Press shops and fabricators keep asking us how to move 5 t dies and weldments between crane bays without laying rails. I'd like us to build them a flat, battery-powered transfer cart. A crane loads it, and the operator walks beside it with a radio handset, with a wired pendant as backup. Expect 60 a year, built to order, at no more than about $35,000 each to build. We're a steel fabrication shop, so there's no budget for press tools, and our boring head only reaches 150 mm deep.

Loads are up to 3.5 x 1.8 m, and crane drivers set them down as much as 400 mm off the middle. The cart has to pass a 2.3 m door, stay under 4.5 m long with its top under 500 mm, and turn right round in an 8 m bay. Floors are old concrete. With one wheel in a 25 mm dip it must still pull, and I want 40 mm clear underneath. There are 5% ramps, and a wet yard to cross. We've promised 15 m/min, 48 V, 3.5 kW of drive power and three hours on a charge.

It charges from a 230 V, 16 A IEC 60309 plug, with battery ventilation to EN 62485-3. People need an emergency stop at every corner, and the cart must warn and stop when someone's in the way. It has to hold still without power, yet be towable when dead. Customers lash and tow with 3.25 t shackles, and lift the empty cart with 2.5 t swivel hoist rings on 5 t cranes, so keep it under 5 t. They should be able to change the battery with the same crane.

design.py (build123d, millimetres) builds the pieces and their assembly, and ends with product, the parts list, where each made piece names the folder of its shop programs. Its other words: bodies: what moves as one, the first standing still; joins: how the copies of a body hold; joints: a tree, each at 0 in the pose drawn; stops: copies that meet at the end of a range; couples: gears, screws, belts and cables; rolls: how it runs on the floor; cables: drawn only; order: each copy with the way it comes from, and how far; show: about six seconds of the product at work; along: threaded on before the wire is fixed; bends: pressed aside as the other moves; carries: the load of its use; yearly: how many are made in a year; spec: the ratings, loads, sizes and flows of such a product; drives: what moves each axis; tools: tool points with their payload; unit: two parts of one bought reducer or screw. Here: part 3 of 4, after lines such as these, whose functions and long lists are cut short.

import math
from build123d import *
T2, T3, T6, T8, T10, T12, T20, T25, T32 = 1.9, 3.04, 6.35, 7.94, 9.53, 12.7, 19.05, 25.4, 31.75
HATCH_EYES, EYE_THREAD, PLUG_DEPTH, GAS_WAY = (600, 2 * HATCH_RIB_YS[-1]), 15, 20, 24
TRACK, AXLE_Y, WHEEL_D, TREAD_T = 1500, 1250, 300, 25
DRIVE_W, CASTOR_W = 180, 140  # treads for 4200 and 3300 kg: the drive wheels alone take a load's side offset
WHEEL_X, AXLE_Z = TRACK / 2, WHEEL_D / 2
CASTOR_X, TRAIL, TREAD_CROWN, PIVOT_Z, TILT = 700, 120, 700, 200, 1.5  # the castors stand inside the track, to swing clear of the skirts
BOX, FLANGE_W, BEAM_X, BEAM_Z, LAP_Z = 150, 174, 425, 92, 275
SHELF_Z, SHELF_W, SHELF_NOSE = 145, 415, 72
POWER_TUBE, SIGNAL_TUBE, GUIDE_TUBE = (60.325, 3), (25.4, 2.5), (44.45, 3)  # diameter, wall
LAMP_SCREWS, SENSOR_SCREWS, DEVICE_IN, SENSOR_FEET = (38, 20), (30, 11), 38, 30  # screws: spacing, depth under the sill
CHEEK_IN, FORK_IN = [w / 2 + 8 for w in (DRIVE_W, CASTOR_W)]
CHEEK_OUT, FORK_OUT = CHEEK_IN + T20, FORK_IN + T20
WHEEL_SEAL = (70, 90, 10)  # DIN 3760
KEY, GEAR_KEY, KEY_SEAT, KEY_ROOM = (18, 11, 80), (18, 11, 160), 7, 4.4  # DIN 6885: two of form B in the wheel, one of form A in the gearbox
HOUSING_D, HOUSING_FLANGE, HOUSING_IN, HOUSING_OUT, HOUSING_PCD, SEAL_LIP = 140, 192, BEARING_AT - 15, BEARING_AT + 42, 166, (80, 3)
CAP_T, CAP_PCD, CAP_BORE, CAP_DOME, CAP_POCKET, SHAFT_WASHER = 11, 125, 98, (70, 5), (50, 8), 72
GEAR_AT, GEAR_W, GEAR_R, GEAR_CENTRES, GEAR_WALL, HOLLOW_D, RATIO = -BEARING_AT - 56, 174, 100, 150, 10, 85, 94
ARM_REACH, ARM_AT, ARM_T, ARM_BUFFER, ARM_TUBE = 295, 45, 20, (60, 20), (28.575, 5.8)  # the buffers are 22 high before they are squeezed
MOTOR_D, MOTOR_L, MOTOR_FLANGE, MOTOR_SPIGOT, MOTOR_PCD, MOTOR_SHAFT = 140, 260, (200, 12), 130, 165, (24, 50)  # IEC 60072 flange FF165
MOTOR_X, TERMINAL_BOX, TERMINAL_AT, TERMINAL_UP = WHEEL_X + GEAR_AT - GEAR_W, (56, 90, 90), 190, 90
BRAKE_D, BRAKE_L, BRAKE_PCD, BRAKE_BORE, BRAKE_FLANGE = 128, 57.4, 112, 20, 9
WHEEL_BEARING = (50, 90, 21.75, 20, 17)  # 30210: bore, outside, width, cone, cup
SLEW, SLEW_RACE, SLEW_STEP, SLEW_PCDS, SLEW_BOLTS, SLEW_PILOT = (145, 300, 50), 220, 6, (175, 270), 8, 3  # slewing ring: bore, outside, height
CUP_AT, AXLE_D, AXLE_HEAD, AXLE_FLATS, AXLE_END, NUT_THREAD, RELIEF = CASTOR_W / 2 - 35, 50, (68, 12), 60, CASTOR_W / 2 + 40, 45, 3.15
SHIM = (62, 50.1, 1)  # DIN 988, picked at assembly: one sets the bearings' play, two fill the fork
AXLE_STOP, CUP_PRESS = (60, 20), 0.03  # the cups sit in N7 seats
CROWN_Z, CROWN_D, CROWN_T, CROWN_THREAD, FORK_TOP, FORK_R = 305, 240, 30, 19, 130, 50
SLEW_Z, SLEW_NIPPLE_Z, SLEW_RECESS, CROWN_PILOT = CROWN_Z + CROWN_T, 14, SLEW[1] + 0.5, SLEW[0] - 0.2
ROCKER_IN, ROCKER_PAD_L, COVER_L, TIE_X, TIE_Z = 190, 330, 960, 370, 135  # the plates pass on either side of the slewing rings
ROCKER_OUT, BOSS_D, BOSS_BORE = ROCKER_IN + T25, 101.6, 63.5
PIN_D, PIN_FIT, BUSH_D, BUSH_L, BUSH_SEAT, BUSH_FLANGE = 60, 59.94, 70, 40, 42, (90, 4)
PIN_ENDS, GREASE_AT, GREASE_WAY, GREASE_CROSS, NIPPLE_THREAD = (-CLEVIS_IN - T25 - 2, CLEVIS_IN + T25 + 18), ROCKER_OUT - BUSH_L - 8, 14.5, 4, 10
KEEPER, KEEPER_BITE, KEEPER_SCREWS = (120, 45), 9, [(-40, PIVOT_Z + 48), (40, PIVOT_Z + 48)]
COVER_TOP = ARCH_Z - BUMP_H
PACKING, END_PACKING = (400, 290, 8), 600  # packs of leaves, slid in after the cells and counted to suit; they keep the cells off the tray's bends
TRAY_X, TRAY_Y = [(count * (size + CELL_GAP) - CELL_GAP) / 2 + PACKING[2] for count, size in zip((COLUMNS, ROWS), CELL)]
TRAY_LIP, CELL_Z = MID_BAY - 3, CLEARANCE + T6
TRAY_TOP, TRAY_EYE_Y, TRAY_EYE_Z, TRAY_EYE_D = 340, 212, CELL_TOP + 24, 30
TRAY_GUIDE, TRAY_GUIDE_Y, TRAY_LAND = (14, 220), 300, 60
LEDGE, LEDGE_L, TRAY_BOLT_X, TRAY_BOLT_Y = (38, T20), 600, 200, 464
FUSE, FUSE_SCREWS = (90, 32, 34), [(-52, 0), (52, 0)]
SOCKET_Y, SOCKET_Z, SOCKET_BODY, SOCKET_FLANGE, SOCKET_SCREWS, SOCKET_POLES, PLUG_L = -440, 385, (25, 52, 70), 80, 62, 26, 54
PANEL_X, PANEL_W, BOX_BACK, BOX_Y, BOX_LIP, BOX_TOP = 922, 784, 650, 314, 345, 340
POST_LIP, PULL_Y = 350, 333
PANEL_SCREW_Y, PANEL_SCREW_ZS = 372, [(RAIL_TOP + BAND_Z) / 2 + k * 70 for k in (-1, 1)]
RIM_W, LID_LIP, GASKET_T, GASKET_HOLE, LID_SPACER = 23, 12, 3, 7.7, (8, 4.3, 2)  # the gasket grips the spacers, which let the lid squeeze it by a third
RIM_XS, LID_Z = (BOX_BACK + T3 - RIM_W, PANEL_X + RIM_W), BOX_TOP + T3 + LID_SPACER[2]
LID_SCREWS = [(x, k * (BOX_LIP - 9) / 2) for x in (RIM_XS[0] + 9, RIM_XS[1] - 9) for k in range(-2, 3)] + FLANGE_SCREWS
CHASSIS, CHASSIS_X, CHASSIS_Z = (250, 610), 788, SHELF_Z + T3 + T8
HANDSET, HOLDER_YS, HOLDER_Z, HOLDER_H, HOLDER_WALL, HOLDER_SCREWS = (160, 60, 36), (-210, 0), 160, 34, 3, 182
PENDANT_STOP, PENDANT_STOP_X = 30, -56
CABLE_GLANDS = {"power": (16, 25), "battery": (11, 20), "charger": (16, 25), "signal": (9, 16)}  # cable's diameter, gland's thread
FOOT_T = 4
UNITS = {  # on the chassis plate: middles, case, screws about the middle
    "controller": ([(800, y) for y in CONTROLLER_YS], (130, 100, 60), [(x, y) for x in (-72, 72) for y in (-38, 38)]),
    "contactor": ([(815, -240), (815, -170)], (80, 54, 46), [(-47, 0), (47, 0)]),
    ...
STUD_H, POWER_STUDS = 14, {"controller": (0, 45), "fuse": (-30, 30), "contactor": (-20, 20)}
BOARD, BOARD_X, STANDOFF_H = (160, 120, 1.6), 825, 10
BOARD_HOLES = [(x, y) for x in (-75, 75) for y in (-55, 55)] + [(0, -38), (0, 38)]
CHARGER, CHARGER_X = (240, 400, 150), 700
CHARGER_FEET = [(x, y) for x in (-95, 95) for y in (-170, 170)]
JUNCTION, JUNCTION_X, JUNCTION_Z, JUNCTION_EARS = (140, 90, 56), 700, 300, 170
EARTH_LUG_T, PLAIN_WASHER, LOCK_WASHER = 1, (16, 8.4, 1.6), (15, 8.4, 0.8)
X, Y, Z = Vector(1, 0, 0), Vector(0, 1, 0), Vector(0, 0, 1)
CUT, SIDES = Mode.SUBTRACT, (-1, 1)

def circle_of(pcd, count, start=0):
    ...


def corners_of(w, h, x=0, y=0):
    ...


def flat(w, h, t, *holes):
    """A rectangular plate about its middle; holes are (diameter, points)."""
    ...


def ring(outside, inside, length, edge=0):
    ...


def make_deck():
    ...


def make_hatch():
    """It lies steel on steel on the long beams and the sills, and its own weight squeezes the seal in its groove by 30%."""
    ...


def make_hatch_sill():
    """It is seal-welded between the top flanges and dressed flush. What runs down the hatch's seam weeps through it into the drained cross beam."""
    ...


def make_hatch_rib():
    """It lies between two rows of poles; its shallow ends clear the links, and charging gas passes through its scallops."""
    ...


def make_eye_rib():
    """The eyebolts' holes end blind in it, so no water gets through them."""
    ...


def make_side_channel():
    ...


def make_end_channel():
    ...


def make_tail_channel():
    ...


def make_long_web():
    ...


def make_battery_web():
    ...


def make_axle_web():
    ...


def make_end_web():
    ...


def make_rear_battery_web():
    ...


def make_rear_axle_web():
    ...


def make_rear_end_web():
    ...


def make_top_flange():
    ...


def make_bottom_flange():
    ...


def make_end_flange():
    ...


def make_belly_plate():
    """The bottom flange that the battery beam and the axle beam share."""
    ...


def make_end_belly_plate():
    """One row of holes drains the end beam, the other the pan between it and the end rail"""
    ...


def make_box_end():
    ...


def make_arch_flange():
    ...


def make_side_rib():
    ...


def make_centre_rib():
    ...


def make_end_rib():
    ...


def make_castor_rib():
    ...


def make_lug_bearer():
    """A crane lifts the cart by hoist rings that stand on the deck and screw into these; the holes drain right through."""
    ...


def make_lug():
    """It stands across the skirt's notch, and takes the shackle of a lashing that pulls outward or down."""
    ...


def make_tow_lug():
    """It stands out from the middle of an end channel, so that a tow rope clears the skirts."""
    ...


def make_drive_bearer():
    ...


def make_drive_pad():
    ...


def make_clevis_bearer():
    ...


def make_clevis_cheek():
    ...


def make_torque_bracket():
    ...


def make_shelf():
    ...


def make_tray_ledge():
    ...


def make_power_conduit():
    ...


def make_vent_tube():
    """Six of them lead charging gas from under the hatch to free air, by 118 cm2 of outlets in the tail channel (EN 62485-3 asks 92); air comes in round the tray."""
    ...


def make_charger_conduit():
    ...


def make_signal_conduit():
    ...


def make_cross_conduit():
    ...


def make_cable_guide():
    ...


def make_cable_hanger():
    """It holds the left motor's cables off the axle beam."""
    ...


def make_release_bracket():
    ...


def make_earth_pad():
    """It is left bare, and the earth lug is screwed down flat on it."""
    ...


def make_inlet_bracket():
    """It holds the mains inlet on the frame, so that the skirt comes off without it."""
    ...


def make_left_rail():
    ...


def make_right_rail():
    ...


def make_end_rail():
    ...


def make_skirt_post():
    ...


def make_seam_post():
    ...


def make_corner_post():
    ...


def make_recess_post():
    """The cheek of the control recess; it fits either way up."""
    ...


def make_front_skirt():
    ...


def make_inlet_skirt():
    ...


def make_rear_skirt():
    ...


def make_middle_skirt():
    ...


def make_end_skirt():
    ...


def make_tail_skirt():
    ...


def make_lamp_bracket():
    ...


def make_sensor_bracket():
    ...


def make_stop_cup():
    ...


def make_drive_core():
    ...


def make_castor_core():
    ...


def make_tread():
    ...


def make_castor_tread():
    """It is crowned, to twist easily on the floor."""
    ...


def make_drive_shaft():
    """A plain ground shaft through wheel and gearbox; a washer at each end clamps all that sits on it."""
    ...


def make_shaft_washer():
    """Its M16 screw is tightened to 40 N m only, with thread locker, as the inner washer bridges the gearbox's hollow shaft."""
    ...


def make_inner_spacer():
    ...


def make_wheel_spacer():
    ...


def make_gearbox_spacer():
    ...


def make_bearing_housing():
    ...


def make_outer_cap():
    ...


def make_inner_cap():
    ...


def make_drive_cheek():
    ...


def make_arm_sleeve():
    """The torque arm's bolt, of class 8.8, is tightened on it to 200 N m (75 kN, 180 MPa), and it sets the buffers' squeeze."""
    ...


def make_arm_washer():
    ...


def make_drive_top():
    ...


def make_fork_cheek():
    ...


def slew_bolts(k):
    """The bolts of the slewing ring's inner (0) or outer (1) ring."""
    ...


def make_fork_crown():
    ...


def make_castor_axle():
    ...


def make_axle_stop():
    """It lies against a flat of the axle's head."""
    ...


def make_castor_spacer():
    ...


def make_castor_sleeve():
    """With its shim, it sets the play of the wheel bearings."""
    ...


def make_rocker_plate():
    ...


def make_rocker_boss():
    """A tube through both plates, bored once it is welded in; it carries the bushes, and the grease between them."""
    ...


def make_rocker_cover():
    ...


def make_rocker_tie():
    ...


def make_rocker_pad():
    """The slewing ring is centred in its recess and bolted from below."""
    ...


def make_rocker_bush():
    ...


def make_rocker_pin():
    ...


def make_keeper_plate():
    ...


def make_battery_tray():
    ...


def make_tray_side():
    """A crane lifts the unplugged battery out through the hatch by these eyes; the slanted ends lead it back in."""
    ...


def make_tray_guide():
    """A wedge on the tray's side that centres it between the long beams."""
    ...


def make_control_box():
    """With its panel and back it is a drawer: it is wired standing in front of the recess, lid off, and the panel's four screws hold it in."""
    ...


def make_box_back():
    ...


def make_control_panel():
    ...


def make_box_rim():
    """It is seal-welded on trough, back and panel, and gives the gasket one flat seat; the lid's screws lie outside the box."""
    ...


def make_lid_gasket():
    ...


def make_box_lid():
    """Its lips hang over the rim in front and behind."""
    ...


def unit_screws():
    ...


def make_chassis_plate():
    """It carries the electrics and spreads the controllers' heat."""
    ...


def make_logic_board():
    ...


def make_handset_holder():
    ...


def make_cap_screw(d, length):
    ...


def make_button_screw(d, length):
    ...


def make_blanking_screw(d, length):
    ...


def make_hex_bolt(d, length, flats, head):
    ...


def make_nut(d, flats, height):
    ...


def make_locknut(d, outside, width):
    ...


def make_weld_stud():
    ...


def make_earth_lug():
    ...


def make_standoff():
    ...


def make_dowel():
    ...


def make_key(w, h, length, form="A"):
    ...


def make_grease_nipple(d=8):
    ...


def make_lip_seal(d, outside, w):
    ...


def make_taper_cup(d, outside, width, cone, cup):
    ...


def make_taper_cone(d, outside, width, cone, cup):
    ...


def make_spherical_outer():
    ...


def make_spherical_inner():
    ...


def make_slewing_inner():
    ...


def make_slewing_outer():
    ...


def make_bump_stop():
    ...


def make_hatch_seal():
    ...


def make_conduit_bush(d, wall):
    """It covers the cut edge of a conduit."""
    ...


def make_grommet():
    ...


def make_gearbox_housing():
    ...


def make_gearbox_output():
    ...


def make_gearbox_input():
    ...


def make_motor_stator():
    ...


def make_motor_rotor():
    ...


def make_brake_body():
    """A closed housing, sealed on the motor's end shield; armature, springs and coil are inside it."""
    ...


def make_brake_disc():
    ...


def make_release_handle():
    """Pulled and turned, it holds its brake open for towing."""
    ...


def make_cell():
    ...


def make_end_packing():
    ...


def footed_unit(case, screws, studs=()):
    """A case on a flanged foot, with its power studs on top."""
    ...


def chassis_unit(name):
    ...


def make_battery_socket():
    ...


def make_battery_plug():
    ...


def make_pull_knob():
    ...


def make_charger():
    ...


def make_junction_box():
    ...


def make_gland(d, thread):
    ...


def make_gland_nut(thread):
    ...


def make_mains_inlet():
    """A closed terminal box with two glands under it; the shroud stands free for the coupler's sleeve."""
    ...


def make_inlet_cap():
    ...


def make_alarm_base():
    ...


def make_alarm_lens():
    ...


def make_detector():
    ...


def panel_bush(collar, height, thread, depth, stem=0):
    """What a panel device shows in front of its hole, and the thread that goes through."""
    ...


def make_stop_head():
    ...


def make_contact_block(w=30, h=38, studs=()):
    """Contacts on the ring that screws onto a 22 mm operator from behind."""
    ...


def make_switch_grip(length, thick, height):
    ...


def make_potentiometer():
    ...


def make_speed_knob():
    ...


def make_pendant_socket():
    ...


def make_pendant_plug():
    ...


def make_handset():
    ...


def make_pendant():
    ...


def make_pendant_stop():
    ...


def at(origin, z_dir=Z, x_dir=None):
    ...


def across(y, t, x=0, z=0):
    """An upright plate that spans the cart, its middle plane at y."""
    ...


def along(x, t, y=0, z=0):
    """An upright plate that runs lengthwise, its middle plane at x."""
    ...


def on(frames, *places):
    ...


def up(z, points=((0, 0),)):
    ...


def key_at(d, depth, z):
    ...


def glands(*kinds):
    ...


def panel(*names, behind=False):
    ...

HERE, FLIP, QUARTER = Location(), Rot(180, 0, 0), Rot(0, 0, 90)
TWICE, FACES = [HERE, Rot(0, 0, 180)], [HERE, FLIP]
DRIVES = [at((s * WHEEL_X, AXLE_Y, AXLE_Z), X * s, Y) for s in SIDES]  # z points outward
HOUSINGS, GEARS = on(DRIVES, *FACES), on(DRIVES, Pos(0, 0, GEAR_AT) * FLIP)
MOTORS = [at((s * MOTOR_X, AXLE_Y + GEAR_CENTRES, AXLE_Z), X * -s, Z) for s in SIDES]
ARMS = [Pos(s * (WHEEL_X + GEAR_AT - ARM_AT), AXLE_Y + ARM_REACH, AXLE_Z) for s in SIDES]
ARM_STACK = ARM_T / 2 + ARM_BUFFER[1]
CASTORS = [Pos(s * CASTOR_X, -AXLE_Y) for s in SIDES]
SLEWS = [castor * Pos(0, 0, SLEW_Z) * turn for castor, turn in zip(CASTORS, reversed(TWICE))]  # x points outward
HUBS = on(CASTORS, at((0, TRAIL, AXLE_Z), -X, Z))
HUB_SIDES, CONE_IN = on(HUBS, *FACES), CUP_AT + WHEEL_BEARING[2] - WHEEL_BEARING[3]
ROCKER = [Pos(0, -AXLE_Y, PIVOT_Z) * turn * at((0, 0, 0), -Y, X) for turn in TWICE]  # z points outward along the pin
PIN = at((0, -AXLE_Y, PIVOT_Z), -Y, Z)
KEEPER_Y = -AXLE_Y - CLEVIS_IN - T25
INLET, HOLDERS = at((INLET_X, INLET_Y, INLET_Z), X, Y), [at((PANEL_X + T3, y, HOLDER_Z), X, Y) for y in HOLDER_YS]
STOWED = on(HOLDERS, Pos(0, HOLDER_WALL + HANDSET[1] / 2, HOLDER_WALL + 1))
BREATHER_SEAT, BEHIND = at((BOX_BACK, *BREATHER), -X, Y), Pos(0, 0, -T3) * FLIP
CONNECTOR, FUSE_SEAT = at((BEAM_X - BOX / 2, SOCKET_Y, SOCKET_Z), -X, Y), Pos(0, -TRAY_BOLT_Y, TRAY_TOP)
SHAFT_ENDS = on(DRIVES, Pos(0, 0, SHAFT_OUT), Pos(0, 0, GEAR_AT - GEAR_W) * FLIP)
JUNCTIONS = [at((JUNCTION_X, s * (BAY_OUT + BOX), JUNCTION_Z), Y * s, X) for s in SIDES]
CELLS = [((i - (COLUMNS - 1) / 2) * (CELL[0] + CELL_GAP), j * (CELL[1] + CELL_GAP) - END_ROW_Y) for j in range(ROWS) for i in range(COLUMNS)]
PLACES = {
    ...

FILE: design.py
    "Cap screw": on(HOUSINGS, *up(HOUSING_OUT + CAP_T, circle_of(CAP_PCD, 4, 45))),
    "Cap nipple": on(DRIVES, *up(HOUSING_OUT + CAP_T + CAP_DOME[1])),
    "Gearbox housing": GEARS,
    "Gearbox output": GEARS,
    "Gearbox input": on(MOTORS, *up(-GEAR_W)),
    "Gearbox screw": on(SHAFT_ENDS[1::2], *up(T10)),
    "Motor stator": MOTORS,
    "Motor rotor": MOTORS,
    "Motor key": on(MOTORS, key_at(MOTOR_SHAFT[0], 4, -27)),
    "Motor bolt": on(MOTORS, *up(MOTOR_FLANGE[1], circle_of(MOTOR_PCD, 4, 45))),
    "Brake body": on(MOTORS, *up(MOTOR_L)),
    "Brake disc": on(MOTORS, *up(MOTOR_L)),
    "Brake key": on(MOTORS, key_at(BRAKE_BORE, 3.5, MOTOR_L + 21)),
    "Brake screw": on(MOTORS, *up(MOTOR_L + BRAKE_L, circle_of(BRAKE_PCD, 3, 60))),
    "Arm buffer": on(ARMS, *up(ARM_T / 2), *up(-ARM_STACK)),
    "Arm sleeve": on(ARMS, *up(-ARM_STACK)),
    "Arm washer": on(ARMS, *up(-ARM_STACK - T10)),
    "Arm bolt": on(ARMS, Pos(0, 0, -ARM_STACK - T10) * FLIP),
    # castors and rocker
    "Fork crown": on(CASTORS, *up(CROWN_Z)),
    "Fork cheek": on(CASTORS, *[along(s * (FORK_IN + T20 / 2), T20, TRAIL, AXLE_Z) for s in SIDES]),
    "Castor core": HUBS,
    "Castor tread": HUBS,
    "Castor sleeve": on(HUBS, *up(SHIM[2] - CONE_IN)),
    "Castor shim": on(HUBS, *up(-CONE_IN), *up(FORK_IN - SHIM[2]), *up(-FORK_IN)),
    "Wheel bearing cup": on(HUB_SIDES, *up(CUP_AT)),
    "Wheel bearing cone": on(HUB_SIDES, *up(CUP_AT)),
    "Castor seal": on(HUB_SIDES, Pos(0, 0, CASTOR_W / 2 - 1) * FLIP),
    "Castor spacer": on(HUB_SIDES, *up(CUP_AT + WHEEL_BEARING[2])),
    "Castor axle": HUBS,
    "Axle stop": on(CASTORS, along(FORK_OUT + T8 / 2, T8, TRAIL, AXLE_Z + (AXLE_FLATS + AXLE_STOP[1]) / 2 + 0.6)),
    "Axle locknut": on(HUBS, *up(FORK_OUT)),
    "Slewing ring inner": SLEWS,
    "Slewing ring outer": SLEWS,
    "Crown bolt": on(SLEWS, *up(SLEW[2] - SLEW_STEP, slew_bolts(0))),
    "Swivel nipple": on(SLEWS, at((SLEW[1] / 2, 0, SLEW_NIPPLE_Z), X)),
    "Swivel bolt": on(on(SLEWS, *up(SLEW_STEP, slew_bolts(1))), FLIP),
    "Rocker plate": on(ROCKER, *up(ROCKER_IN)),
    "Rocker boss": [PIN],
    "Rocker cover": [Pos(0, -AXLE_Y, COVER_TOP - T12)],
    "Rocker tie": [along(s * TIE_X, T12, -AXLE_Y, (TIE_Z + COVER_TOP - T12) / 2) for s in SIDES],
    "Rocker pad": on(SLEWS, Pos(0, 0, SLEW[2] - SLEW_PILOT + T25) * FLIP),
    "Rocker bush": on(ROCKER, *up(ROCKER_OUT - BUSH_L)),
    "Bump stop": [Pos(s * BEAM_X, -AXLE_Y, COVER_TOP) for s in SIDES],
    "Rocker pin": [PIN],
    "Pin nipple": [PIN * Pos(0, 0, PIN_ENDS[1])],
    "Keeper plate": [across(KEEPER_Y - T10 / 2, T10)],
    "Keeper screw": [at((x, KEEPER_Y - T10, z), -Y) for x, z in KEEPER_SCREWS],
    # battery and charger
    "Battery tray": [HERE],
    "Tray side": [along(s * (TRAY_X + T6 / 2), T6) for s in SIDES],
    "Tray guide": on(reversed(TWICE), *[across(s * TRAY_GUIDE_Y, T6, TRAY_X + T6, TRAY_TOP) for s in SIDES]),
    "Cell packing": on(TWICE, *[along(TRAY_X - PACKING[2] / 2, PACKING[2], s * TRAY_Y / 2, CELL_Z + PACKING[1] / 2) for s in SIDES]),
    "End packing": on(TWICE, across(PACKING[2] / 2 - TRAY_Y, PACKING[2], 0, CELL_Z)),
    "Cell": up(CELL_Z, CELLS),
    "Tray bolt": up(TRAY_TOP, corners_of(2 * TRAY_BOLT_X, 2 * TRAY_BOLT_Y)),
    "Main fuse": [FUSE_SEAT],
    "Fuse screw": on([FUSE_SEAT], *up(FOOT_T, FUSE_SCREWS)),
    "Battery socket": [CONNECTOR],
    "Socket screw": on([CONNECTOR], *up(FOOT_T, corners_of(SOCKET_SCREWS, SOCKET_SCREWS))),
    "Battery plug": [CONNECTOR],
    "Charger": [Pos(-CHARGER_X, 0, SHELF_Z)],
    "Charger screw": [Pos(x - CHARGER_X, y, SHELF_Z - T12) * FLIP for x, y in CHARGER_FEET],
    "Junction box": JUNCTIONS,
    "Junction screw": on(JUNCTIONS, *[Pos(s * JUNCTION_EARS / 2, 0, T8) for s in SIDES]),
    # control box
    "Control box": [HERE],
    "Box back": [along(BOX_BACK + T3 / 2, T3)],
    "Control panel": [along(PANEL_X + T3 / 2, T3)],
    "Panel screw": [at((PANEL_X + T3, s * PANEL_SCREW_Y, z), X) for s in SIDES for z in PANEL_SCREW_ZS],
    "Pull knob": [at((PANEL_X + T3, s * PULL_Y, sum(PANEL_SCREW_ZS) / 2), X) for s in SIDES],
    "Box rim": up(BOX_TOP),
    "Lid gasket": up(BOX_TOP + T3),
    "Lid spacer": up(BOX_TOP + T3, LID_SCREWS),
    "Box lid": up(LID_Z),
    "Lid screw": up(LID_Z + T2, LID_SCREWS),
    "Gland": glands("power"),
    "Battery gland": glands("battery"),
    "Charger gland": glands("charger"),
    "Signal gland": glands("signal"),
    "Gland nut": on(glands("power", "charger"), BEHIND),
    "Battery gland nut": on(glands("battery"), BEHIND),
    "Signal gland nut": on(glands("signal"), BEHIND),
    "Breather": [BREATHER_SEAT],
    "Breather nut": [BREATHER_SEAT * BEHIND],
    "Chassis plate": up(CHASSIS_Z - T8),
    "Motor controller": up(CHASSIS_Z, UNITS["controller"][0]),
    "Contactor": up(CHASSIS_Z, UNITS["contactor"][0]),
    "Safety relay": up(CHASSIS_Z, UNITS["safety"][0]),
    "Converter": up(CHASSIS_Z, UNITS["converter"][0]),
    "Radio receiver": up(CHASSIS_Z, UNITS["receiver"][0]),
    "Terminal block": up(CHASSIS_Z, UNITS["terminals"][0]),
    "Unit screw": up(CHASSIS_Z + FOOT_T, unit_screws()),
    "Standoff": on([Pos(BOARD_X, 0)], *up(CHASSIS_Z, BOARD_HOLES)),
    "Logic board": [Pos(BOARD_X, 0, CHASSIS_Z + STANDOFF_H)],
    "Board screw": on([Pos(BOARD_X, 0)], *up(CHASSIS_Z + STANDOFF_H + BOARD[2], BOARD_HOLES)),
    "Isolator collar": panel("isolator"),
    "Isolator handle": panel("isolator"),
    "Isolator contacts": panel("isolator", behind=True),
    "Key switch collar": panel("key"),
    "Key switch lock": panel("key"),
    "Key switch contacts": panel("key", behind=True),
    "Selector collar": panel("selector"),
    "Selector handle": panel("selector"),
    "Selector contacts": panel("selector", behind=True),
    "Power lamp": panel("lamp"),
    "Power lamp nut": on(panel("lamp", behind=True), FLIP),
    "Battery meter": panel("meter"),
    "Meter ring": on(panel("meter", behind=True), FLIP),
    "Pendant socket": panel("pendant"),
    "Pendant socket nut": on(panel("pendant", behind=True), FLIP),
    "Aerial": panel("aerial"),
    "Aerial nut": on(panel("aerial", behind=True), FLIP),
    "Potentiometer": panel("travel", "turn", "spin", behind=True),
    "Potentiometer nut": panel("travel", "turn", "spin"),
    "Speed knob": panel("travel", "turn", "spin"),
    "Handset holder": HOLDERS,
    "Holder screw": on(HOLDERS, *[Pos(s * HOLDER_SCREWS / 2, HOLDER_H / 2, HOLDER_WALL) for s in SIDES]),
    "Handset": STOWED[:1],
    "Pendant": STOWED[1:],
    "Pendant stop": on(STOWED[1:], Pos(PENDANT_STOP_X, 0, HANDSET[2])),
    "Pendant plug": panel("pendant"),
}


def placed(name, piece):
    return [place * piece for place in PLACES[name]]

SCREWS = {  # ISO 4762: diameter, length
    "Detector screw": (4, 10), "Housing bolt": (12, 30), "Cap screw": (8, 20), "Gearbox screw": (16, 35), "Motor bolt": (10, 30), "Brake screw": (6, 70),
    "Arm bolt": (16, 90), "Swivel bolt": (12, 60), "Crown bolt": (12, 60), "Keeper screw": (10, 30), "Tray bolt": (12, 25), "Charger screw": (8, 25),
    "Unit screw": (4, 10), "Fuse screw": (4, 10), "Socket screw": (4, 10), "Board screw": (3, 6),
}
BUTTON_SCREWS = {  # ISO 7380
    "Side screw": (6, 10), "Middle screw": (6, 10), "End screw": (6, 10), "Panel screw": (6, 10), "Inlet screw": (6, 10),
    "Bracket screw": (3, 6), "Cup screw": (3, 6), "Holder screw": (3, 6), "Lid screw": (4, 8),
}

if __name__ == "__main__":
    assembly = Compound(children=[
        *placed("Deck", make_deck()),  # Deck
        *placed("Hatch", make_hatch()),  # Hatch
        *placed("Hatch rib", make_hatch_rib()),  # Hatch rib
        *placed("Eye rib", make_eye_rib()),  # Eye rib
        *placed("Hatch seal", make_hatch_seal()),  # Hatch seal
        *placed("Hatch plug", make_blanking_screw(12, PLUG_DEPTH)),  # Hatch plug
        *placed("Hatch sill", make_hatch_sill()),  # Hatch sill
        *placed("Hoist plug", make_blanking_screw(20, PLUG_DEPTH)),  # Hoist plug
        *placed("Side channel", make_side_channel()),  # Side channel
        *placed("End channel", make_end_channel()),  # End channel
        *placed("Tail channel", make_tail_channel()),  # Tail channel
        *placed("Top flange", make_top_flange()),  # Top flange
        *placed("Long web", make_long_web()),  # Long web
        *placed("Battery web", make_battery_web()),  # Battery web
        *placed("Rear battery web", make_rear_battery_web()),  # Rear battery web
        *placed("Axle web", make_axle_web()),  # Axle web
        *placed("Rear axle web", make_rear_axle_web()),  # Rear axle web
        *placed("End web", make_end_web()),  # End web
        *placed("Rear end web", make_rear_end_web()),  # Rear end web
        *placed("Box end", make_box_end()),  # Box end
        *placed("Belly plate", make_belly_plate()),  # Belly plate
        *placed("End belly plate", make_end_belly_plate()),  # End belly plate
        *placed("Bottom flange", make_bottom_flange()),  # Bottom flange
        *placed("End flange", make_end_flange()),  # End flange
        *placed("Arch flange", make_arch_flange()),  # Arch flange
        *placed("Side rib", make_side_rib()),  # Side rib
        *placed("Centre rib", make_centre_rib()),  # Centre rib
        *placed("End rib", make_end_rib()),  # End rib
        *placed("Castor rib", make_castor_rib()),  # Castor rib
        *placed("Lug bearer", make_lug_bearer()),  # Lug bearer
        *placed("Front lug", make_lug()),  # Front lug
        *placed("Rear lug", make_lug()),  # Rear lug
        *placed("Tow lug", make_tow_lug()),  # Tow lug
        *placed("Drive bearer", make_drive_bearer()),  # Drive bearer
        *placed("Drive pad", make_drive_pad()),  # Drive pad
        *placed("Clevis bearer", make_clevis_bearer()),  # Clevis bearer
        *placed("Clevis cheek", make_clevis_cheek()),  # Clevis cheek
        *placed("Torque bracket", make_torque_bracket()),  # Torque bracket
        *placed("Shelf", make_shelf()),  # Shelf
        *placed("Tray ledge", make_tray_ledge()),  # Tray ledge
        *placed("Power conduit", make_power_conduit()),  # Power conduit
        *placed("Charger conduit", make_charger_conduit()),  # Charger conduit
        *placed("Signal conduit", make_signal_conduit()),  # Signal conduit
        *placed("Cross conduit", make_cross_conduit()),  # Cross conduit
        *placed("Vent tube", make_vent_tube()),  # Vent tube
        *placed("Cable guide", make_cable_guide()),  # Cable guide
        *placed("Cable hanger", make_cable_hanger()),  # Cable hanger
        *placed("Corner post", make_corner_post()),  # Corner post
        *placed("Skirt post", make_skirt_post()),  # Skirt post
        *placed("Seam post", make_seam_post()),  # Seam post
        *placed("Recess post", make_recess_post()),  # Recess post
        *placed("Left rail", make_left_rail()),  # Left rail
        *placed("Right rail", make_right_rail()),  # Right rail
        *placed("End rail", make_end_rail()),  # End rail
        *placed("Release bracket", make_release_bracket()),  # Release bracket
        *placed("Release handle", make_release_handle()),  # Release handle
        *placed("Earth pad", make_earth_pad()),  # Earth pad
        *placed("Weld stud", make_weld_stud()),  # Weld stud
        *placed("Earth lug", make_earth_lug()),  # Earth lug
        *placed("Lug washer", ring(*PLAIN_WASHER)),  # Lug washer
        *placed("Earth washer", ring(*LOCK_WASHER)),  # Earth washer
        *placed("Earth screw", make_hex_bolt(8, 16, 13, 5.3)),  # Earth screw
        *placed("Inlet bracket", make_inlet_bracket()),  # Inlet bracket
        *placed("Mains inlet", make_mains_inlet()),  # Mains inlet
        *placed("Inlet cap", make_inlet_cap()),  # Inlet cap
        *placed("Inlet screw", make_button_screw(*BUTTON_SCREWS["Inlet screw"])),  # Inlet screw
        *placed("Stud nut", make_nut(8, 13, 6.8)),  # Stud nut
        *placed("Grommet", make_grommet()),  # Grommet
        *placed("Power bush", make_conduit_bush(*POWER_TUBE)),  # Power bush
        *placed("Signal bush", make_conduit_bush(*SIGNAL_TUBE)),  # Signal bush
        *placed("Guide bush", make_conduit_bush(*GUIDE_TUBE)),  # Guide bush
        *placed("Front skirt", make_front_skirt()),  # Front skirt
        *placed("Inlet skirt", make_inlet_skirt()),  # Inlet skirt
        *placed("Rear skirt", make_rear_skirt()),  # Rear skirt
        *placed("Middle skirt", make_middle_skirt()),  # Middle skirt
        *placed("End skirt", make_end_skirt()),  # End skirt
        *placed("Tail skirt", make_tail_skirt()),  # Tail skirt
        *placed("Side screw", make_button_screw(*BUTTON_SCREWS["Side screw"])),  # Side screw
        *placed("Middle screw", make_button_screw(*BUTTON_SCREWS["Middle screw"])),  # Middle screw
        *placed("End screw", make_button_screw(*BUTTON_SCREWS["End screw"])),  # End screw
        *placed("Lamp bracket", make_lamp_bracket()),  # Lamp bracket
        *placed("Sensor bracket", make_sensor_bracket()),  # Sensor bracket
        *placed("Bracket screw", make_button_screw(*BUTTON_SCREWS["Bracket screw"])),  # Bracket screw
        *placed("Alarm base", make_alarm_base()),  # Alarm base
        *placed("Alarm lens", make_alarm_lens()),  # Alarm lens
        *placed("Alarm nut", make_nut(12, 17, 5)),  # Alarm nut
        *placed("Detector", make_detector()),  # Detector
        *placed("Detector screw", make_cap_screw(*SCREWS["Detector screw"])),  # Detector screw
        *placed("Stop cup", make_stop_cup()),  # Stop cup
        *placed("Cup screw", make_button_screw(*BUTTON_SCREWS["Cup screw"])),  # Cup screw
        *placed("Stop collar", panel_bush(29.5, 11, 22, 13, 19)),  # Stop collar
        *placed("Stop head", make_stop_head()),  # Stop head
        *placed("Stop contacts", make_contact_block()),  # Stop contacts
        *placed("Drive top", make_drive_top()),  # Drive top
        *placed("Drive cheek", make_drive_cheek()),  # Drive cheek
        *placed("Drive dowel", make_dowel()),  # Drive dowel
        *placed("Drive bolt", make_hex_bolt(16, 40, 24, 10)),  # Drive bolt
        *placed("Drive core", make_drive_core()),  # Drive core
        *placed("Drive tread", make_tread()),  # Drive tread
        *placed("Drive shaft", make_drive_shaft()),  # Drive shaft
        *placed("Drive key", make_key(*KEY, form="B")),  # Drive key
        *placed("Gearbox key", make_key(*GEAR_KEY)),  # Gearbox key
        *placed("Wheel spacer", make_wheel_spacer()),  # Wheel spacer
        *placed("Inner spacer", make_inner_spacer()),  # Inner spacer
        *placed("Gearbox spacer", make_gearbox_spacer()),  # Gearbox spacer
        *placed("Bearing housing", make_bearing_housing()),  # Bearing housing
        *placed("Housing seal", make_lip_seal(*WHEEL_SEAL)),  # Housing seal
        *placed("Housing bolt", make_cap_screw(*SCREWS["Housing bolt"])),  # Housing bolt
        *placed("Drive bearing outer", make_spherical_outer()),  # Drive bearing outer
        *placed("Drive bearing inner", make_spherical_inner()),  # Drive bearing inner
        *placed("Shaft washer", make_shaft_washer()),  # Shaft washer
        *placed("Shaft screw", make_hex_bolt(16, 35, 24, 10)),  # Shaft screw
        *placed("Outer cap", make_outer_cap()),  # Outer cap
        *placed("Inner cap", make_inner_cap()),  # Inner cap
        *placed("Cap seal", make_lip_seal(*WHEEL_SEAL)),  # Cap seal
        *placed("Cap screw", make_cap_screw(*SCREWS["Cap screw"])),  # Cap screw
        *placed("Cap nipple", make_grease_nipple()),  # Cap nipple
        *placed("Gearbox housing", make_gearbox_housing()),  # Gearbox housing
        *placed("Gearbox output", make_gearbox_output()),  # Gearbox output
        *placed("Gearbox input", make_gearbox_input()),  # Gearbox input
        *placed("Gearbox screw", make_cap_screw(*SCREWS["Gearbox screw"])),  # Gearbox screw
        *placed("Motor stator", make_motor_stator()),  # Motor stator
        *placed("Motor rotor", make_motor_rotor()),  # Motor rotor
        *placed("Motor key", make_key(8, 7, 40)),  # Motor key
        *placed("Motor bolt", make_cap_screw(*SCREWS["Motor bolt"])),  # Motor bolt
        *placed("Brake body", make_brake_body()),  # Brake body
        *placed("Brake disc", make_brake_disc()),  # Brake disc
        *placed("Brake key", make_key(6, 6, 20)),  # Brake key
        *placed("Brake screw", make_cap_screw(*SCREWS["Brake screw"])),  # Brake screw
        *placed("Arm buffer", ring(ARM_BUFFER[0], 29, ARM_BUFFER[1])),  # Arm buffer
        *placed("Arm sleeve", make_arm_sleeve()),  # Arm sleeve
        *placed("Arm washer", make_arm_washer()),  # Arm washer
        *placed("Arm bolt", make_cap_screw(*SCREWS["Arm bolt"])),  # Arm bolt
        *placed("Fork crown", make_fork_crown()),  # Fork crown
        *placed("Fork cheek", make_fork_cheek()),  # Fork cheek
        *placed("Castor core", make_castor_core()),  # Castor core
        *placed("Castor tread", make_castor_tread()),  # Castor tread
        *placed("Castor sleeve", make_castor_sleeve()),  # Castor sleeve
        *placed("Castor shim", ring(*SHIM)),  # Castor shim
        *placed("Wheel bearing cup", make_taper_cup(*WHEEL_BEARING)),  # Wheel bearing cup
        *placed("Wheel bearing cone", make_taper_cone(*WHEEL_BEARING)),  # Wheel bearing cone
        *placed("Castor seal", make_lip_seal(*WHEEL_SEAL)),  # Castor seal
        *placed("Castor spacer", make_castor_spacer()),  # Castor spacer
        *placed("Castor axle", make_castor_axle()),  # Castor axle
        *placed("Axle stop", make_axle_stop()),  # Axle stop
        *placed("Axle locknut", make_locknut(NUT_THREAD, 65, 10)),  # Axle locknut
        *placed("Slewing ring inner", make_slewing_inner()),  # Slewing ring inner
        *placed("Slewing ring outer", make_slewing_outer()),  # Slewing ring outer
        *placed("Crown bolt", make_cap_screw(*SCREWS["Crown bolt"])),  # Crown bolt
        *placed("Swivel nipple", make_grease_nipple()),  # Swivel nipple
        *placed("Swivel bolt", make_cap_screw(*SCREWS["Swivel bolt"])),  # Swivel bolt
        *placed("Rocker plate", make_rocker_plate()),  # Rocker plate
        *placed("Rocker boss", make_rocker_boss()),  # Rocker boss
        *placed("Rocker cover", make_rocker_cover()),  # Rocker cover
        *placed("Rocker tie", make_rocker_tie()),  # Rocker tie
        *placed("Rocker pad", make_rocker_pad()),  # Rocker pad
        *placed("Rocker bush", make_rocker_bush()),  # Rocker bush
        *placed("Bump stop", make_bump_stop()),  # Bump stop
        *placed("Rocker pin", make_rocker_pin()),  # Rocker pin
        *placed("Pin nipple", make_grease_nipple(16)),  # Pin nipple
        *placed("Keeper plate", make_keeper_plate()),  # Keeper plate
        *placed("Keeper screw", make_cap_screw(*SCREWS["Keeper screw"])),  # Keeper screw
        *placed("Battery tray", make_battery_tray()),  # Battery tray
        *placed("Tray side", make_tray_side()),  # Tray side
        *placed("Tray guide", make_tray_guide()),  # Tray guide
        *placed("Cell packing", flat(*PACKING)),  # Cell packing
        *placed("End packing", make_end_packing()),  # End packing
        *placed("Cell", make_cell()),  # Cell
        *placed("Tray bolt", make_cap_screw(*SCREWS["Tray bolt"])),  # Tray bolt
        *placed("Main fuse", footed_unit(FUSE, FUSE_SCREWS, POWER_STUDS["fuse"])),  # Main fuse
        *placed("Fuse screw", make_cap_screw(*SCREWS["Fuse screw"])),  # Fuse screw
        *placed("Battery socket", make_battery_socket()),  # Battery socket
        *placed("Socket screw", make_cap_screw(*SCREWS["Socket screw"])),  # Socket screw
        *placed("Battery plug", make_battery_plug()),  # Battery plug
        *placed("Charger", make_charger()),  # Charger
        *placed("Charger screw", make_cap_screw(*SCREWS["Charger screw"])),  # Charger screw
        *placed("Junction box", make_junction_box()),  # Junction box
        *placed("Junction screw", make_hex_bolt(8, 16, 13, 5.3)),  # Junction screw
        *placed("Control box", make_control_box()),  # Control box
        *placed("Box back", make_box_back()),  # Box back
        *placed("Control panel", make_control_panel()),  # Control panel
        *placed("Panel screw", make_button_screw(*BUTTON_SCREWS["Panel screw"])),  # Panel screw
        *placed("Pull knob", make_pull_knob()),  # Pull knob
        *placed("Box rim", make_box_rim()),  # Box rim
        *placed("Lid gasket", make_lid_gasket()),  # Lid gasket
        *placed("Lid spacer", ring(*LID_SPACER)),  # Lid spacer
        *placed("Box lid", make_box_lid()),  # Box lid
        *placed("Lid screw", make_button_screw(*BUTTON_SCREWS["Lid screw"])),  # Lid screw
        *placed("Gland", make_gland(*CABLE_GLANDS["power"])),  # Gland
        *placed("Battery gland", make_gland(*CABLE_GLANDS["battery"])),  # Battery gland
        *placed("Charger gland", make_gland(*CABLE_GLANDS["charger"])),  # Charger gland
        *placed("Signal gland", make_gland(*CABLE_GLANDS["signal"])),  # Signal gland
        *placed("Gland nut", make_gland_nut(25)),  # Gland nut
        *placed("Battery gland nut", make_gland_nut(20)),  # Battery gland nut
        *placed("Signal gland nut", make_gland_nut(16)),  # Signal gland nut
        *placed("Breather", panel_bush(17, 8, 12, 10)),  # Breather
        *placed("Breather nut", make_gland_nut(12)),  # Breather nut
        *placed("Chassis plate", make_chassis_plate()),  # Chassis plate
        *placed("Motor controller", chassis_unit("controller")),  # Motor controller
        *placed("Contactor", chassis_unit("contactor")),  # Contactor
        *placed("Safety relay", chassis_unit("safety")),  # Safety relay
        *placed("Converter", chassis_unit("converter")),  # Converter
        *placed("Radio receiver", chassis_unit("receiver")),  # Radio receiver
        *placed("Terminal block", chassis_unit("terminals")),  # Terminal block
        *placed("Unit screw", make_cap_screw(*SCREWS["Unit screw"])),  # Unit screw
        *placed("Standoff", make_standoff()),  # Standoff
        *placed("Logic board", make_logic_board()),  # Logic board
        *placed("Board screw", make_cap_screw(*SCREWS["Board screw"])),  # Board screw
        *placed("Isolator collar", panel_bush(56, 9, 22, 13, 19)),  # Isolator collar
        *placed("Isolator handle", make_switch_grip(54, 12, 36)),  # Isolator handle
        *placed("Isolator contacts", make_contact_block(60, 60, (-15, 15))),  # Isolator contacts
        *placed("Key switch collar", panel_bush(30, 9, 22, 13, 19)),  # Key switch collar
        *placed("Key switch lock", make_switch_grip(22, 2.5, 42)),  # Key switch lock
        *placed("Key switch contacts", make_contact_block()),  # Key switch contacts
        *placed("Selector collar", panel_bush(30, 9, 22, 13, 19)),  # Selector collar
        *placed("Selector handle", make_switch_grip(28, 8, 28)),  # Selector handle
        *placed("Selector contacts", make_contact_block()),  # Selector contacts
        *placed("Power lamp", panel_bush(29, 12, 22, 42)),  # Power lamp
        *placed("Power lamp nut", ring(29, 22, 5)),  # Power lamp nut
        *placed("Battery meter", panel_bush(58, 5, 52, 42)),  # Battery meter
        *placed("Meter ring", ring(62, 52, 8)),  # Meter ring
        *placed("Pendant socket", make_pendant_socket()),  # Pendant socket
        *placed("Pendant socket nut", make_nut(20, 23, 3)),  # Pendant socket nut
        *placed("Aerial", panel_bush(10, 55, 6, 12)),  # Aerial
        *placed("Aerial nut", make_nut(6, 8, 3)),  # Aerial nut
        *placed("Potentiometer", make_potentiometer()),  # Potentiometer
        *placed("Potentiometer nut", make_nut(8, 11, 2.5)),  # Potentiometer nut
        *placed("Speed knob", make_speed_knob()),  # Speed knob
        *placed("Handset holder", make_handset_holder()),  # Handset holder
        *placed("Holder screw", make_button_screw(*BUTTON_SCREWS["Holder screw"])),  # Holder screw
        *placed("Handset", make_handset()),  # Handset
        *placed("Pendant", make_pendant()),  # Pendant
        *placed("Pendant stop", make_pendant_stop()),  # Pendant stop
        *placed("Pendant plug", make_pendant_plug()),  # Pendant plug
    ])


# ---------------------------------------------------------------- pieces

S235, S355, C45, CRMO = "mild steel S235", "structural steel S355", "steel C45", "alloy steel 42CrMo4"
YELLOW, GREY, DARK, LIGHT, BLACK, BRIGHT = "#f0c014 paint", "#6c7b84 paint", "#3d444a paint", "#d8d9d4 paint", "black plastic", "bright steel"
BEARING_STEEL = "bearing steel 100Cr6"


def made(material, finish, *names):
    return {n: {"folder": n.lower().replace(" ", "_"), "material": material, "finish": finish} for n in names}


def bought(what, material, finish, grams, *threads):
    return {"bought": what, "material": material, "finish": finish, "grams": grams, **({"threads": sum(threads, [])} if threads else {})}


def female(d, pitch, z0, z1, points=((0, 0),), male=False):
    return [{"male": male, "d": d, "pitch": pitch, "from": [x, y, z0], "to": [x, y, z1]} for x, y in points]


def male(d, pitch, z0, z1):
    return female(d, pitch, z0, z1, male=True)


def operator(name, what, knob, finish, grams):
    return {f"{name} collar": bought(what, "PA6", BLACK, 14, male(22, 1.5, 0, -13)), f"{name} {knob}": bought(what, "PA6", finish, 14),
            f"{name} contacts": bought(what, "PA6", "grey plastic", grams, female(22, 1.5, 0, -12))}


GEARBOX = "parallel-shaft helical gearbox 94:1, 1500 N m, 2400 N m peak, hollow shaft 60, torque arm"
MOTOR = "brushless DC motor 48 V 1750 W, 1500 rpm, 11.1 N m, 22.2 N m peak, Hall sensors, IP44"
BRAKE = "enclosed spring-applied brake IP65, 16 N m, 24 V, bore 20, 128 x 57.4, hand release by cable, with 2 NC switch"
SPHERICAL, SLEWING = "spherical roller bearing 22212, 60 x 110 x 28", "sealed four-point slewing ring bearing 145 x 300 x 50, 12 kN m"
WHEEL_TAPER, BATTERY_CONNECTOR = "taper roller bearing 30210, 50 x 90 x 21.75", "two-pole battery connector 175 A, keyed for 48 V, plug and flanged socket"
PENDANT = "five-button pendant, 2 NO a button, with 2 NC emergency stop, on 3 m of cable"
ALARM, VENT_PLUG = "LED alarm lamp with buzzer 24 V 3 W, red, M12 stem", "nylon breather and drain M12, IP66, with locknut"
M25_GLAND, M20_GLAND, M16_GLAND = [f"nylon cable gland M{d} with locknut, IP68, cable {grip}" for d, grip in ((25, "9 to 17"), (20, "7 to 13"), (16, "4.5 to 10"))]
WALL_INLET = "wall-mounted mains inlet IEC 60309, 230 V 16 A, 2P + E, IP44, with terminal box, two cable glands and captive cap"
PILOT, METER = "signal lamp 22 mm, LED, 24 V AC/DC, green, screw terminals", "battery meter 48 V, 52 mm"
SOCKET, AERIAL, POT = "sealed round connector IP67, 20 mm panel socket, 12 pins", "stub aerial 433 MHz, bulkhead mount", "rotary potentiometer 24 mm, 10k linear, round shaft, M8"

PIECES = {
    **made(S235, YELLOW, "Deck", "Hatch", "Side channel", "End channel", "Tail channel"),  # the deck's load marks, not modelled, are black stripes stencilled on all four edges, 400 either side of the middle
    **made(S235, DARK, "Rear battery web", "Rear axle web", "Rear end web", "Hatch sill", "Inlet bracket"),
    **made(S235, DARK, "Top flange", "Long web", "Battery web", "Axle web", "End web", "Box end", "Belly plate", "End belly plate", "Bottom flange", "End flange", "Arch flange",
           "Side rib", "Centre rib", "End rib", "Castor rib", "Shelf", "Tray ledge", "Power conduit", "Charger conduit", "Signal conduit", "Cross conduit", "Vent tube", "Cable guide", "Cable hanger",
           "Corner post", "Skirt post", "Seam post", "Recess post", "Left rail", "Right rail", "End rail", "Release bracket", "Battery tray", "Tray side", "Tray guide"),
    **made(S355, DARK, "Lug bearer", "Front lug", "Rear lug", "Drive bearer", "Drive pad", "Clevis bearer", "Clevis cheek", "Torque bracket"),
    **made(S355, YELLOW, "Tow lug", "Hatch rib", "Eye rib", "Drive top", "Drive cheek", "Fork crown", "Fork cheek", "Axle stop", "Rocker plate", "Rocker boss", "Rocker cover", "Rocker tie", "Rocker pad"),
    **made(S235, GREY, "Front skirt", "Inlet skirt", "Rear skirt", "Middle skirt", "End skirt", "Tail skirt"),
    **made(S235, LIGHT, "Control box", "Box back", "Control panel", "Box rim", "Box lid"),
    **made("foam", "black rubber", "Lid gasket"),  # closed-cell EPDM, self-adhesive
    **made(S235, "#2f8fd8 paint", "Lamp bracket"),
    **made(S235, "white paint", "Sensor bracket"),
    **made(S235, "zinc steel", "Keeper plate", "Shaft washer"),
    **made(S355, "zinc steel", "Arm sleeve", "Arm washer"),
    **made(S235, BRIGHT, "Earth pad"),
    **made(C45, "blackened steel", "Bearing housing", "Outer cap", "Inner cap"),
    **made(C45, BRIGHT, "Wheel spacer", "Inner spacer", "Gearbox spacer", "Castor spacer", "Castor sleeve", "Castor axle"),
    **made(CRMO, BRIGHT, "Drive shaft", "Rocker pin"),
    **made("cast steel", DARK, "Drive core", "Castor core"),  # ZG55, quenched and tempered at the foundry
    **made("rubber PU", "#d9822b rubber", "Drive tread", "Castor tread"),  # cast polyurethane, 93 Shore A
    **made("phosphor bronze", "bronze", "Rocker bush"),
    **made("aluminium 5052-H32", "aluminium", "Chassis plate"),
    **made("PA12", "white plastic", "Stop cup", "Handset holder"),
    **made("FR4", "green", "Logic board"),
    **{name: {"bought": f"ISO4762 M{d}x{length}"} for name, (d, length) in SCREWS.items()},
    **{name: {"bought": f"ISO7380 M{d}x{length}", "finish": "zinc steel"} for name, (d, length) in BUTTON_SCREWS.items()},
    "Earth screw": {"bought": "ISO4017 M8x16"},
    "Lug washer": {"bought": "ISO7089 M8"},
    "Hatch seal": bought("closed-cell EPDM foam sealing strip 6 x 5, self-adhesive, 3.5 m", "foam", "black rubber", 16),
    "Hatch plug": bought("nylon blanking screw M12 x 20", "PA6", "#f0c014 plastic", 2.3, male(12, 1.75, 0, -PLUG_DEPTH)),
    "Hoist plug": bought("nylon blanking screw M20 x 20", "PA6", "#f0c014 plastic", 6.3, male(20, 2.5, 0, -PLUG_DEPTH)),
    "Lid spacer": bought("steel spacer 8 x 4.3 x 2", S235, "zinc steel", 0.6),
    "Drive bolt": {"bought": "ISO4017 M16x40"},
    "Shaft screw": {"bought": "ISO4017 M16x35"},
    "Junction screw": {"bought": "ISO4017 M8x16"},
    "Earth washer": bought("toothed lock washer DIN 6798 A 8.4", "spring steel", "zinc steel", 0.7),
    "Stud nut": {"bought": "ISO4032 M8"},
    "Drive dowel": {"bought": "ISO2338 12x30"},
    "Weld stud": bought("weld stud M8 x 20, ISO 13918 PT, steel 4.8, copper plated", S235, "copper plated steel", 6.6, male(8, 1.25, 2, 20)),
    "Earth lug": bought("ring terminal M8, 2.5 mm2", "copper", "tin", 2),
    "Standoff": bought("brass board standoff M3, 10 high, with stud", "brass", "brass", 2.2, male(3, 0.5, 0, -6), female(3, 0.5, 10, 4)),
    "Grommet": bought("rubber grommet for a 60 mm hole, 60 x 50, 8 mm panel", "rubber", "black rubber", 19),
    "Power bush": bought("push-in conduit end bush for a 54 mm bore", "PA6", BLACK, 5),
    "Signal bush": bought("push-in conduit end bush for a 20 mm bore", "PA6", BLACK, 2),
    "Guide bush": bought("push-in conduit end bush for a 38 mm bore", "PA6", BLACK, 3),
    "Drive key": bought("parallel key DIN6885 B 18 x 11 x 80, steel C45", C45, BRIGHT, 124),
    "Gearbox key": bought("parallel key DIN6885 A 18 x 11 x 160, steel C45", C45, BRIGHT, 243),
    "Motor key": bought("parallel key DIN6885 A 8 x 7 x 40, steel C45", C45, BRIGHT, 17),
    "Brake key": bought("parallel key DIN6885 A 6 x 6 x 20, steel C45", C45, BRIGHT, 5),
    "Axle locknut": bought("self-locking slotted locknut, size of KM9, M45 x 1.5", C45, "blackened steel", 120, female(NUT_THREAD, 1.5, 0, 10)),
    **dict.fromkeys(("Housing seal", "Cap seal", "Castor seal"), bought("rotary shaft seal 70 x 90 x 10, type A, nbr", "rubber", "black rubber", 55)),
    **dict.fromkeys(("Cap nipple", "Swivel nipple"), bought("straight grease nipple M8 x 1", "zinc steel", "zinc steel", 4.4, male(8, 1, -5.5, 0))),
    "Pin nipple": bought("straight grease nipple M16 x 1.5", "zinc steel", "zinc steel", 16, male(16, 1.5, -5.5, 0)),
    "Drive bearing outer": bought(SPHERICAL, BEARING_STEEL, "ground steel", 420),
    "Drive bearing inner": bought(SPHERICAL, BEARING_STEEL, "ground steel", 730),
    "Wheel bearing cup": bought(WHEEL_TAPER, BEARING_STEEL, "ground steel", 178),
    "Wheel bearing cone": bought(WHEEL_TAPER, BEARING_STEEL, "ground steel", 362),
    "Slewing ring inner": bought(SLEWING, CRMO, "ground steel", 7500),
    "Slewing ring outer": bought(SLEWING, CRMO, "ground steel", 10000, [{"male": False, "d": 8, "pitch": 1, "from": [SLEW[1] / 2, 0, SLEW_NIPPLE_Z], "to": [SLEW[1] / 2 - 10, 0, SLEW_NIPPLE_Z]}]),
    "Bump stop": bought("rubber buffer 100 x 50, M16 stud, 10 kN at 11 mm", "rubber", "black rubber", 650, male(16, 2, 0, -25)),
    "Arm buffer": bought("rubber torque arm buffer 60 x 22", "rubber", "black rubber", 58),
    "Castor shim": bought("shim ring DIN 988 50 x 62 x 1", "spring steel", BRIGHT, 8),
    "Cell packing": bought("battery packing leaves, polypropylene, 400 x 290 x 1, a pack of eight", "PP", BLACK, 830),
    "End packing": bought("battery packing leaves, polypropylene, 600 x 290 x 1, a pack of eight", "PP", BLACK, 1250),
    "Gearbox housing": bought(GEARBOX, "cast iron", "#35618f paint", 25500, female(10, 1.5, GEAR_W, GEAR_W - 20, [(GEAR_CENTRES + x, y) for x, y in circle_of(MOTOR_PCD, 4, 45)])),
    "Gearbox output": bought(GEARBOX, CRMO, BRIGHT, 10500),
    "Gearbox input": bought(GEARBOX, CRMO, BRIGHT, 5000),
    "Motor stator": bought(MOTOR, S235, "black paint", 19000, female(6, 1, MOTOR_L, MOTOR_L - 15, circle_of(BRAKE_PCD, 3, 60))),
    "Motor rotor": bought(MOTOR, C45, BRIGHT, 9000),
    "Brake body": bought(BRAKE, S235, "zinc steel", 3150),
    "Brake disc": bought(BRAKE, S235, "blackened steel", 255),
    "Release handle": bought("turn-to-lock T-handle with Bowden cable, M12 bush", "zinc steel", "red plastic", 150, male(12, 1.75, 0, -30)),
    "Pull knob": bought("mushroom pull knob 25, M6 stud", "PA6", BLACK, 10, male(6, 1, 0, -8)),
    "Cell": bought("sealed lead-acid traction cell 2 V 250 Ah, insulated poles", "PP", "#3f9440 plastic", 18000),
    "Charger": bought("battery charger 230 V to 48 V 40 A, IP65, fused, with interlock contact", "aluminium", "aluminium", 14000, female(8, 1.25, 0, 16, CHARGER_FEET)),
    "Mains inlet": bought(WALL_INLET, "PA6", "#2456b0 plastic", 230),
    "Inlet cap": bought(WALL_INLET, "TPE", "#2456b0 plastic", 16),
    "Junction box": bought("junction box IP65 with terminals and glands", "PC", "grey plastic", 320),
    "Alarm base": bought(ALARM, "ABS", "white plastic", 45, male(12, 1, 0, -14), male(40, 1.5, 14, 22)),
    "Alarm lens": bought(ALARM, "PC", "red plastic", 25, female(40, 1.5, 14, 22)),
    "Alarm nut": bought("panel nut M12 x 1", "brass", "nickel", 5, female(12, 1, 0, 5)),
    "Detector": bought("infrared obstacle sensor 24 V, 0.3 to 3 m, PNP", "ABS", BLACK, 90, female(4, 0.7, 0, 10, [(0, s * SENSOR_FEET / 2) for s in SIDES])),
    **dict.fromkeys(("Gland", "Charger gland"), bought(M25_GLAND, "PA6", "grey plastic", 19, male(25, 1.5, 0, -10))),
    "Battery gland": bought(M20_GLAND, "PA6", "grey plastic", 12, male(20, 1.5, 0, -10)),
    "Signal gland": bought(M16_GLAND, "PA6", "grey plastic", 6.5, male(16, 1.5, 0, -10)),
    "Breather": bought(VENT_PLUG, "PA6", "grey plastic", 3, male(12, 1.5, 0, -10)),
    "Gland nut": bought(M25_GLAND, "PA6", "grey plastic", 2.8, female(25, 1.5, 0, 6)),
    "Battery gland nut": bought(M20_GLAND, "PA6", "grey plastic", 2, female(20, 1.5, 0, 6)),
    "Signal gland nut": bought(M16_GLAND, "PA6", "grey plastic", 1.5, female(16, 1.5, 0, 6)),
    "Breather nut": bought(VENT_PLUG, "PA6", "grey plastic", 1, female(12, 1.5, 0, 6)),
    "Motor controller": bought("brushless motor controller 48 V, 60 A, 120 A peak", "aluminium", "black anodised aluminium", 1300),
    "Main fuse": bought("fuse 125 A 80 V in a holder with shrouded studs", "PBT-GF30", "red plastic", 190),
    "Battery socket": bought(BATTERY_CONNECTOR, "PC", "#2456b0 plastic", 170),
    "Battery plug": bought(BATTERY_CONNECTOR, "PC", "#2456b0 plastic", 130),
    "Contactor": bought("DC contactor 48 V 125 A, coil 24 V, with mirror contact", "PBT-GF30", BLACK, 450),
    "Safety relay": bought("two-channel safety relay 24 V, force-guided contacts 6 A, cross-fault detection", "PA6", "#f0c014 plastic", 200),
    "Converter": bought("DC converter 48 V to 24 V 10 A", "aluminium", "aluminium", 480),
    "Radio receiver": bought("industrial radio receiver 24 V, 433 MHz, with stop relay", "ABS", "#e8562a plastic", 220),
    "Terminal block": bought("terminal block 48 V, with fuses of 10 A and 50 A", "PA6", "grey plastic", 200),
    **operator("Stop", "mushroom emergency stop button 22 mm, 2 NC, screw-on contact block", "head", "red plastic", 32),
    **operator("Isolator", "battery isolator switch 48 V 200 A, 22 mm", "handle", "red plastic", 220),
    **operator("Key switch", "key switch 22 mm, 1 NO, screw-on contact block", "lock", "chrome", 24),
    **operator("Selector", "selector switch 22 mm, 3 NO, screw-on contact block", "handle", BLACK, 32),
    "Power lamp": bought(PILOT, "PC", "green plastic", 17, male(22, 1.5, 0, -27)),
    "Power lamp nut": bought(PILOT, "PA6", BLACK, 2, female(22, 1.5, 0, 5)),
    "Battery meter": bought(METER, "ABS", BLACK, 70, male(52, 1.5, 0, -20)),
    "Meter ring": bought(METER, "ABS", BLACK, 7, female(52, 1.5, 0, 8)),
    "Pendant socket": bought(SOCKET, "zinc", "nickel", 20, male(20, 1, 0, -14), male(24, 1, 2, 10)),
    "Pendant socket nut": bought(SOCKET, "brass", "nickel", 2.4, female(20, 1, 0, 3)),
    "Aerial": bought(AERIAL, "ABS", BLACK, 9, male(6, 0.75, 0, -12)),
    "Aerial nut": bought(AERIAL, "brass", "brass", 0.6, female(6, 0.75, 0, 3)),
    "Potentiometer": bought(POT, "zinc steel", "zinc steel", 22, male(8, 0.75, 1, 8)),
    "Potentiometer nut": bought(POT, "brass", "nickel", 1.5, female(8, 0.75, 0, 2.5)),
    "Speed knob": bought("push-on control knob 26 x 16, 6 mm shaft", "ABS", BLACK, 4),
    "Handset": bought("eight-button radio handset 433 MHz, cordless", "ABS", "#e8562a plastic", 270),
    "Pendant": bought(PENDANT, "ABS", "#f0c014 plastic", 240),
    "Pendant stop": bought(PENDANT, "PA6", "red plastic", 12),
    "Pendant plug": bought("round cable plug IP67 with coupling nut, 12 pins", "zinc", "nickel", 26, female(24, 1, 3, 10)),
}


# ---------------------------------------------------------------- bodies and joins

def every(*names):
    return [f"{n}-{k + 1}" for n in names for k in range(len(PLACES[n]))]


def half(k, *names):
    """The copies of the left side or the front end (k = 0), or of the right side or the rear end (k = 1)."""
    return [c for n in names for c in every(n)[k * len(PLACES[n]) // 2:(k + 1) * len(PLACES[n]) // 2]]


def join(kind, these, those):
    """Pairs two lists of copies in order; each copy of the shorter list serves an equal share of the longer."""
    count = max(len(these), len(those))
    return [[these[k * len(these) // count], those[k * len(those) // count], kind] for k in range(count)]


def pick(name, *numbers):
    return [f"{name}-{k}" for k in numbers]


HANDS = ("left", "right")
CROSS_WEBS = every("Battery web", "Rear battery web", "Axle web", "Rear axle web", "End web", "Rear end web")
BAY_WEBS = ["Battery web-2", "Rear battery web-1"]

BODIES = {"frame": ["Deck-1"], "rocker": every("Rocker plate", "Rocker boss", "Rocker cover", "Rocker tie", "Rocker pad", "Rocker bush", "Bump stop", "Slewing ring outer", "Swivel nipple", "Swivel bolt")}
JOINTS = [{"name": "rocker", "type": "hinge", "on": "frame", "moves": "rocker", "at": [0, -AXLE_Y, PIVOT_Z], "axis": [0, 1, 0], "range": [-TILT, TILT]}]
for k, (hand, s) in enumerate(zip(HANDS, SIDES)):
    BODIES[f"{hand} wheel"] = half(k, "Drive core", "Drive tread", "Drive shaft", "Drive key", "Gearbox key", "Wheel spacer", "Inner spacer", "Gearbox spacer", "Drive bearing inner",
                                   "Shaft washer", "Shaft screw", "Gearbox output", "Gearbox screw")
    BODIES[f"{hand} rotor"] = half(k, "Motor rotor", "Motor key", "Gearbox input", "Brake disc", "Brake key")
    BODIES[f"{hand} fork"] = half(k, "Fork crown", "Fork cheek", "Castor axle", "Axle stop", "Axle locknut", "Castor spacer", "Castor sleeve", "Castor shim", "Wheel bearing cone",
                                  "Slewing ring inner", "Crown bolt")
    BODIES[f"{hand} castor wheel"] = half(k, "Castor core", "Castor tread", "Wheel bearing cup", "Castor seal")
    JOINTS += [
        {"name": f"{hand} wheel", "type": "hinge", "on": "frame", "moves": f"{hand} wheel", "at": [s * WHEEL_X, AXLE_Y, AXLE_Z], "axis": [1, 0, 0]},
        {"name": f"{hand} rotor", "type": "hinge", "on": "frame", "moves": f"{hand} rotor", "at": [s * MOTOR_X, AXLE_Y + GEAR_CENTRES, AXLE_Z], "axis": [1, 0, 0]},
        {"name": f"{hand} swivel", "type": "hinge", "on": "rocker", "moves": f"{hand} fork", "at": [s * CASTOR_X, -AXLE_Y, SLEW_Z + SLEW[2] / 2], "axis": [0, 0, 1]},
        {"name": f"{hand} castor wheel", "type": "hinge", "on": f"{hand} fork", "moves": f"{hand} castor wheel", "at": [s * CASTOR_X, TRAIL - AXLE_Y, AXLE_Z], "axis": [1, 0, 0]},
    ]

WELDS = [  # MIG fillets, drawn-arc studs; touching frame plates are all welded where a torch reaches, and only the main seams are listed
    (every("Top flange", "Side rib", "Centre rib", "End rib", "Castor rib", "Lug bearer", "Drive bearer", "Clevis bearer", "Side channel", "End channel", "Tail channel", "Hatch sill") + CROSS_WEBS, every("Deck")),
    (every("Long web"), every("Top flange")),
    *[(CROSS_WEBS, [web]) for web in every("Long web")],
    (every("Box end")[:12], CROSS_WEBS),
    (every("Box end")[12:], every("Long web")),
    (every("Battery web", "Rear battery web"), every("Belly plate")),
    (every("Axle web", "Rear axle web"), every("Belly plate")),
    (every("End web", "Rear end web"), every("End belly plate")),
    (every("Long web"), every("Bottom flange")),
    (every("End flange"), pick("End belly plate", 1, 2, 1, 2)),
    (every("Arch flange"), pick("Long web", 1, 3)),
    (every("Arch flange"), pick("Long web", 2, 4)),
    *[(half(0, "Lug bearer") + every("Clevis bearer"), [web]) for web in ("Axle web-1", "End web-2")],
    *[(half(1, "Lug bearer") + every("Drive bearer"), [web]) for web in ("Rear axle web-2", "Rear end web-1")],
    (every("Drive bearer"), every("Drive pad")),

    (every("Front lug", "Rear lug"), every("Lug bearer")),
    *[(every(lug), every("Side channel")) for lug in ("Front lug", "Rear lug")],
    (every("Tow lug"), every("End channel", "Tail channel")),
    *[(every("Vent tube"), [web]) for web in ("Rear battery web-1", "Rear end web-2")],
    (every("Inlet bracket"), ["Axle web-2"]),
    (every("Release bracket"), ["End belly plate-2"]),
    *[(every("Clevis cheek"), [bearer]) for bearer in every("Clevis bearer")],
    (every("Torque bracket"), ["Rear end web-1"]),
    (every("Shelf"), pick("Long web", 1, 4)),
    *[(every("Shelf"), [web]) for web in BAY_WEBS],
    (every("Tray ledge"), BAY_WEBS),
    (every("Power conduit", "Charger conduit", "Signal conduit", "Cross conduit"), [BAY_WEBS[k] for k in (1, 0, 0, 0, 1)] + pick("Long web", 1, 1)),
    (every("Corner post"), every("Side channel")),
    (every("Skirt post", "Seam post", "Recess post"), pick("Side channel", 1, 1, 2, 2) + pick("End channel", 1, 1) + pick("Tail channel", 1, 1) + pick("Side channel", 1, 1, 2, 2)),
    (pick("Corner post", 1, 2) + pick("Skirt post", 1, 2) + every("Seam post"), every("Left rail")),
    (pick("Corner post", 3, 4) + pick("Skirt post", 3, 4) + every("Recess post"), every("Right rail")),
    (every("Skirt post")[4:], every("End rail")),
    (every("End belly plate"), every("End rail")),
    (every("Cable guide", "Cable hanger"), every("Skirt post")[4:] + pick("Rear axle web", 2, 2)),
    (every("Weld stud"), every("Control box")),
    (every("Earth pad"), ["Battery web-1"]),
    (every("Drive cheek"), every("Drive top")),
    (every("Fork cheek"), every("Fork crown")),
    (every("Axle stop"), pick("Fork cheek", 2, 4)),
    *[(every("Rocker boss", "Rocker cover", "Rocker tie", "Rocker pad"), [plate]) for plate in every("Rocker plate")],
    (every("Tray side"), every("Battery tray")),
    (every("Tray guide"), every("Tray side")),
    (every("Hatch rib", "Eye rib"), every("Hatch")),
    (every("Box back", "Control panel"), every("Control box")),
    (every("Control box", "Box back", "Control panel"), every("Box rim")),
]
